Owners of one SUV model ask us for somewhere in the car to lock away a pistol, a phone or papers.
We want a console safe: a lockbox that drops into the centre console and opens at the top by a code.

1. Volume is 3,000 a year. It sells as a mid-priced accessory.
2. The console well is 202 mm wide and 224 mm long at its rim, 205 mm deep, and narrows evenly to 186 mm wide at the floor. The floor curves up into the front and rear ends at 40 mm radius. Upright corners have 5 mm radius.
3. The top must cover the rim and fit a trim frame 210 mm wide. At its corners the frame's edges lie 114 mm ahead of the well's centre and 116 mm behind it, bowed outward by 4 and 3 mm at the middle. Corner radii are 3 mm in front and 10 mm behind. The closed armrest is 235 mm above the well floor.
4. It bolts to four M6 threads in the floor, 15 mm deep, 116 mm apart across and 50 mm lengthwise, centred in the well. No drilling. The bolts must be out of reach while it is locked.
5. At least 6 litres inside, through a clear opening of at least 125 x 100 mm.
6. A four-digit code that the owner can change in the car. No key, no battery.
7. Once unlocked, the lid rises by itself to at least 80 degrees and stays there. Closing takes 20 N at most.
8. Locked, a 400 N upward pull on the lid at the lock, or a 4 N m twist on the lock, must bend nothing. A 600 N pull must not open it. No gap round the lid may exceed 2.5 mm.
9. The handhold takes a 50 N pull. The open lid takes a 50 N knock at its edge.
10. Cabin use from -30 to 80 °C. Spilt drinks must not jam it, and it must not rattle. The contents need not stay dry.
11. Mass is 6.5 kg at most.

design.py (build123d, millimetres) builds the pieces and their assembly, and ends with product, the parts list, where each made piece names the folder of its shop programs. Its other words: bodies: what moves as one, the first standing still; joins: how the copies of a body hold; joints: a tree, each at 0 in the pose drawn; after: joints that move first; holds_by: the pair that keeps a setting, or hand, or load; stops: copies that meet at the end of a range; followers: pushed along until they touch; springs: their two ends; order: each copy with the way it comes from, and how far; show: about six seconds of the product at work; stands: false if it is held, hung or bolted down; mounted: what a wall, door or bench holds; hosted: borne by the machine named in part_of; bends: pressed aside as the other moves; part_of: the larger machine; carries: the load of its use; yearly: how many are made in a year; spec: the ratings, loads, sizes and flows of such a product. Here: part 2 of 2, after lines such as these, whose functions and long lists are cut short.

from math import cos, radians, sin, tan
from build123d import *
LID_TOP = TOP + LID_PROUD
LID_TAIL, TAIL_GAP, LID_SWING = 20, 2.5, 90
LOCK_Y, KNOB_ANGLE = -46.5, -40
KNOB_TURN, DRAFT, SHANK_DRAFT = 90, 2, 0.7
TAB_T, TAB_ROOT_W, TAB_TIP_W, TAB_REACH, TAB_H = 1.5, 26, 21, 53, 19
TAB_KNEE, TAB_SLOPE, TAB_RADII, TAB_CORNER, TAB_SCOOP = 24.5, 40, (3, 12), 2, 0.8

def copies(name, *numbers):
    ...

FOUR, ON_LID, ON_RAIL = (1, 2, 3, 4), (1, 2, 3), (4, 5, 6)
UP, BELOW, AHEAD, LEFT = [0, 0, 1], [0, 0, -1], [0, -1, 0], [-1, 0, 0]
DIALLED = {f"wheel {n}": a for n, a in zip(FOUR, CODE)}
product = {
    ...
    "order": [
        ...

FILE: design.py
        {"group": "hinge", "steps": [
            {"put": ["Rail leaf-1"]},
            {"put": ["Lid leaf-1"], "from": UP, "travel": 20},
            {"put": copies("Lid spring", 1, 2), "from": [0, -1, -1], "travel": 45},
            {"put": ["Hinge pin-1"], "from": LEFT, "travel": 160}]},
        # From here on the hinge stands open and the knob unlocked: all fasteners are reached through the opening
        {"put": ["@hinge"], "path": [[0, -15, 0], [0, 0, 60]]},
        *[{"put": copies(piece, *ON_RAIL), "path": [[0, -45, 0], [0, 0, 60]]} for piece in ("Hinge washer", "Hinge nut")],

        {"group": "lid", "steps": [
            {"put": ["Lid-1"]},
            {"put": copies("Weld stud", *ON_LID), "from": BELOW, "travel": 20},
            {"put": ["Pull tab-1"], "from": UP, "travel": 20},
            {"put": ["Barrel-1"], "from": UP, "travel": 50},
            *[{"put": [piece], "from": BELOW, "travel": 30} for piece in ("Barrel washer-1", "Barrel nut-1")],
            {"put": ["@knob"], "from": UP, "travel": 50},
            *[{"put": [piece], "from": BELOW, "travel": 30} for piece in ("Stop washer-1", "Cam-1", "Cam washer-1", "Lock washer-1", "Cam screw-1")]]},
        {"put": ["@lid"], "from": UP, "travel": 60},
        *[{"put": copies(piece, *ON_LID), "path": [[0, 0, -20], [0, -20, 0], [0, 0, 60]]} for piece in ("Hinge washer", "Hinge nut")],
        *[{"put": copies(piece, *FOUR), "from": UP, "travel": 240} for piece in ("Bolt washer", "Mounting bolt")],  # in the vehicle
        {"group": "guard", "steps": [{"put": ["Finger guard-1"]}, {"put": ["Guard tape-1"], "from": BELOW, "travel": 20}]},
        {"put": ["@guard"], "from": UP, "travel": 30},  # in the vehicle too, set against the open lid
    ],
    "show": [
        {"move": DIALLED, "seconds": 1.5},
        {"move": {"knob": KNOB_TURN}, "seconds": 0.8},
        {"move": {"lid": LID_SWING}, "seconds": 1.5},
        {"move": {"lid": 0}, "seconds": 1.3},
        {"move": {"knob": 0}, "seconds": 0.6},
        {"move": dict.fromkeys(DIALLED, 0), "seconds": 0.8},
    ],
    "stands": False,
    "mounted": ["Floor pan-1", *copies("Mounting bolt", *FOUR)],
    "part_of": "vehicle centre console",
    "carries": [{"on": ["Mat-1"], "newtons": 50}],
    "spec": {
        "grams": 5700,
        "loads": [{"on": "Lid-1", "newtons": 600, "way": UP, "at": [0, LOCK_Y, LID_TOP]},
                  {"on": "Pull tab-1", "newtons": 50, "way": UP, "at": [0, LOCK_Y + TAB_REACH - TAB_CORNER, LID_TOP + TAB_H]},
                  {"joint": "lid", "newtons": 50}, {"joint": "knob", "newton_metres": 4}],
    },
}
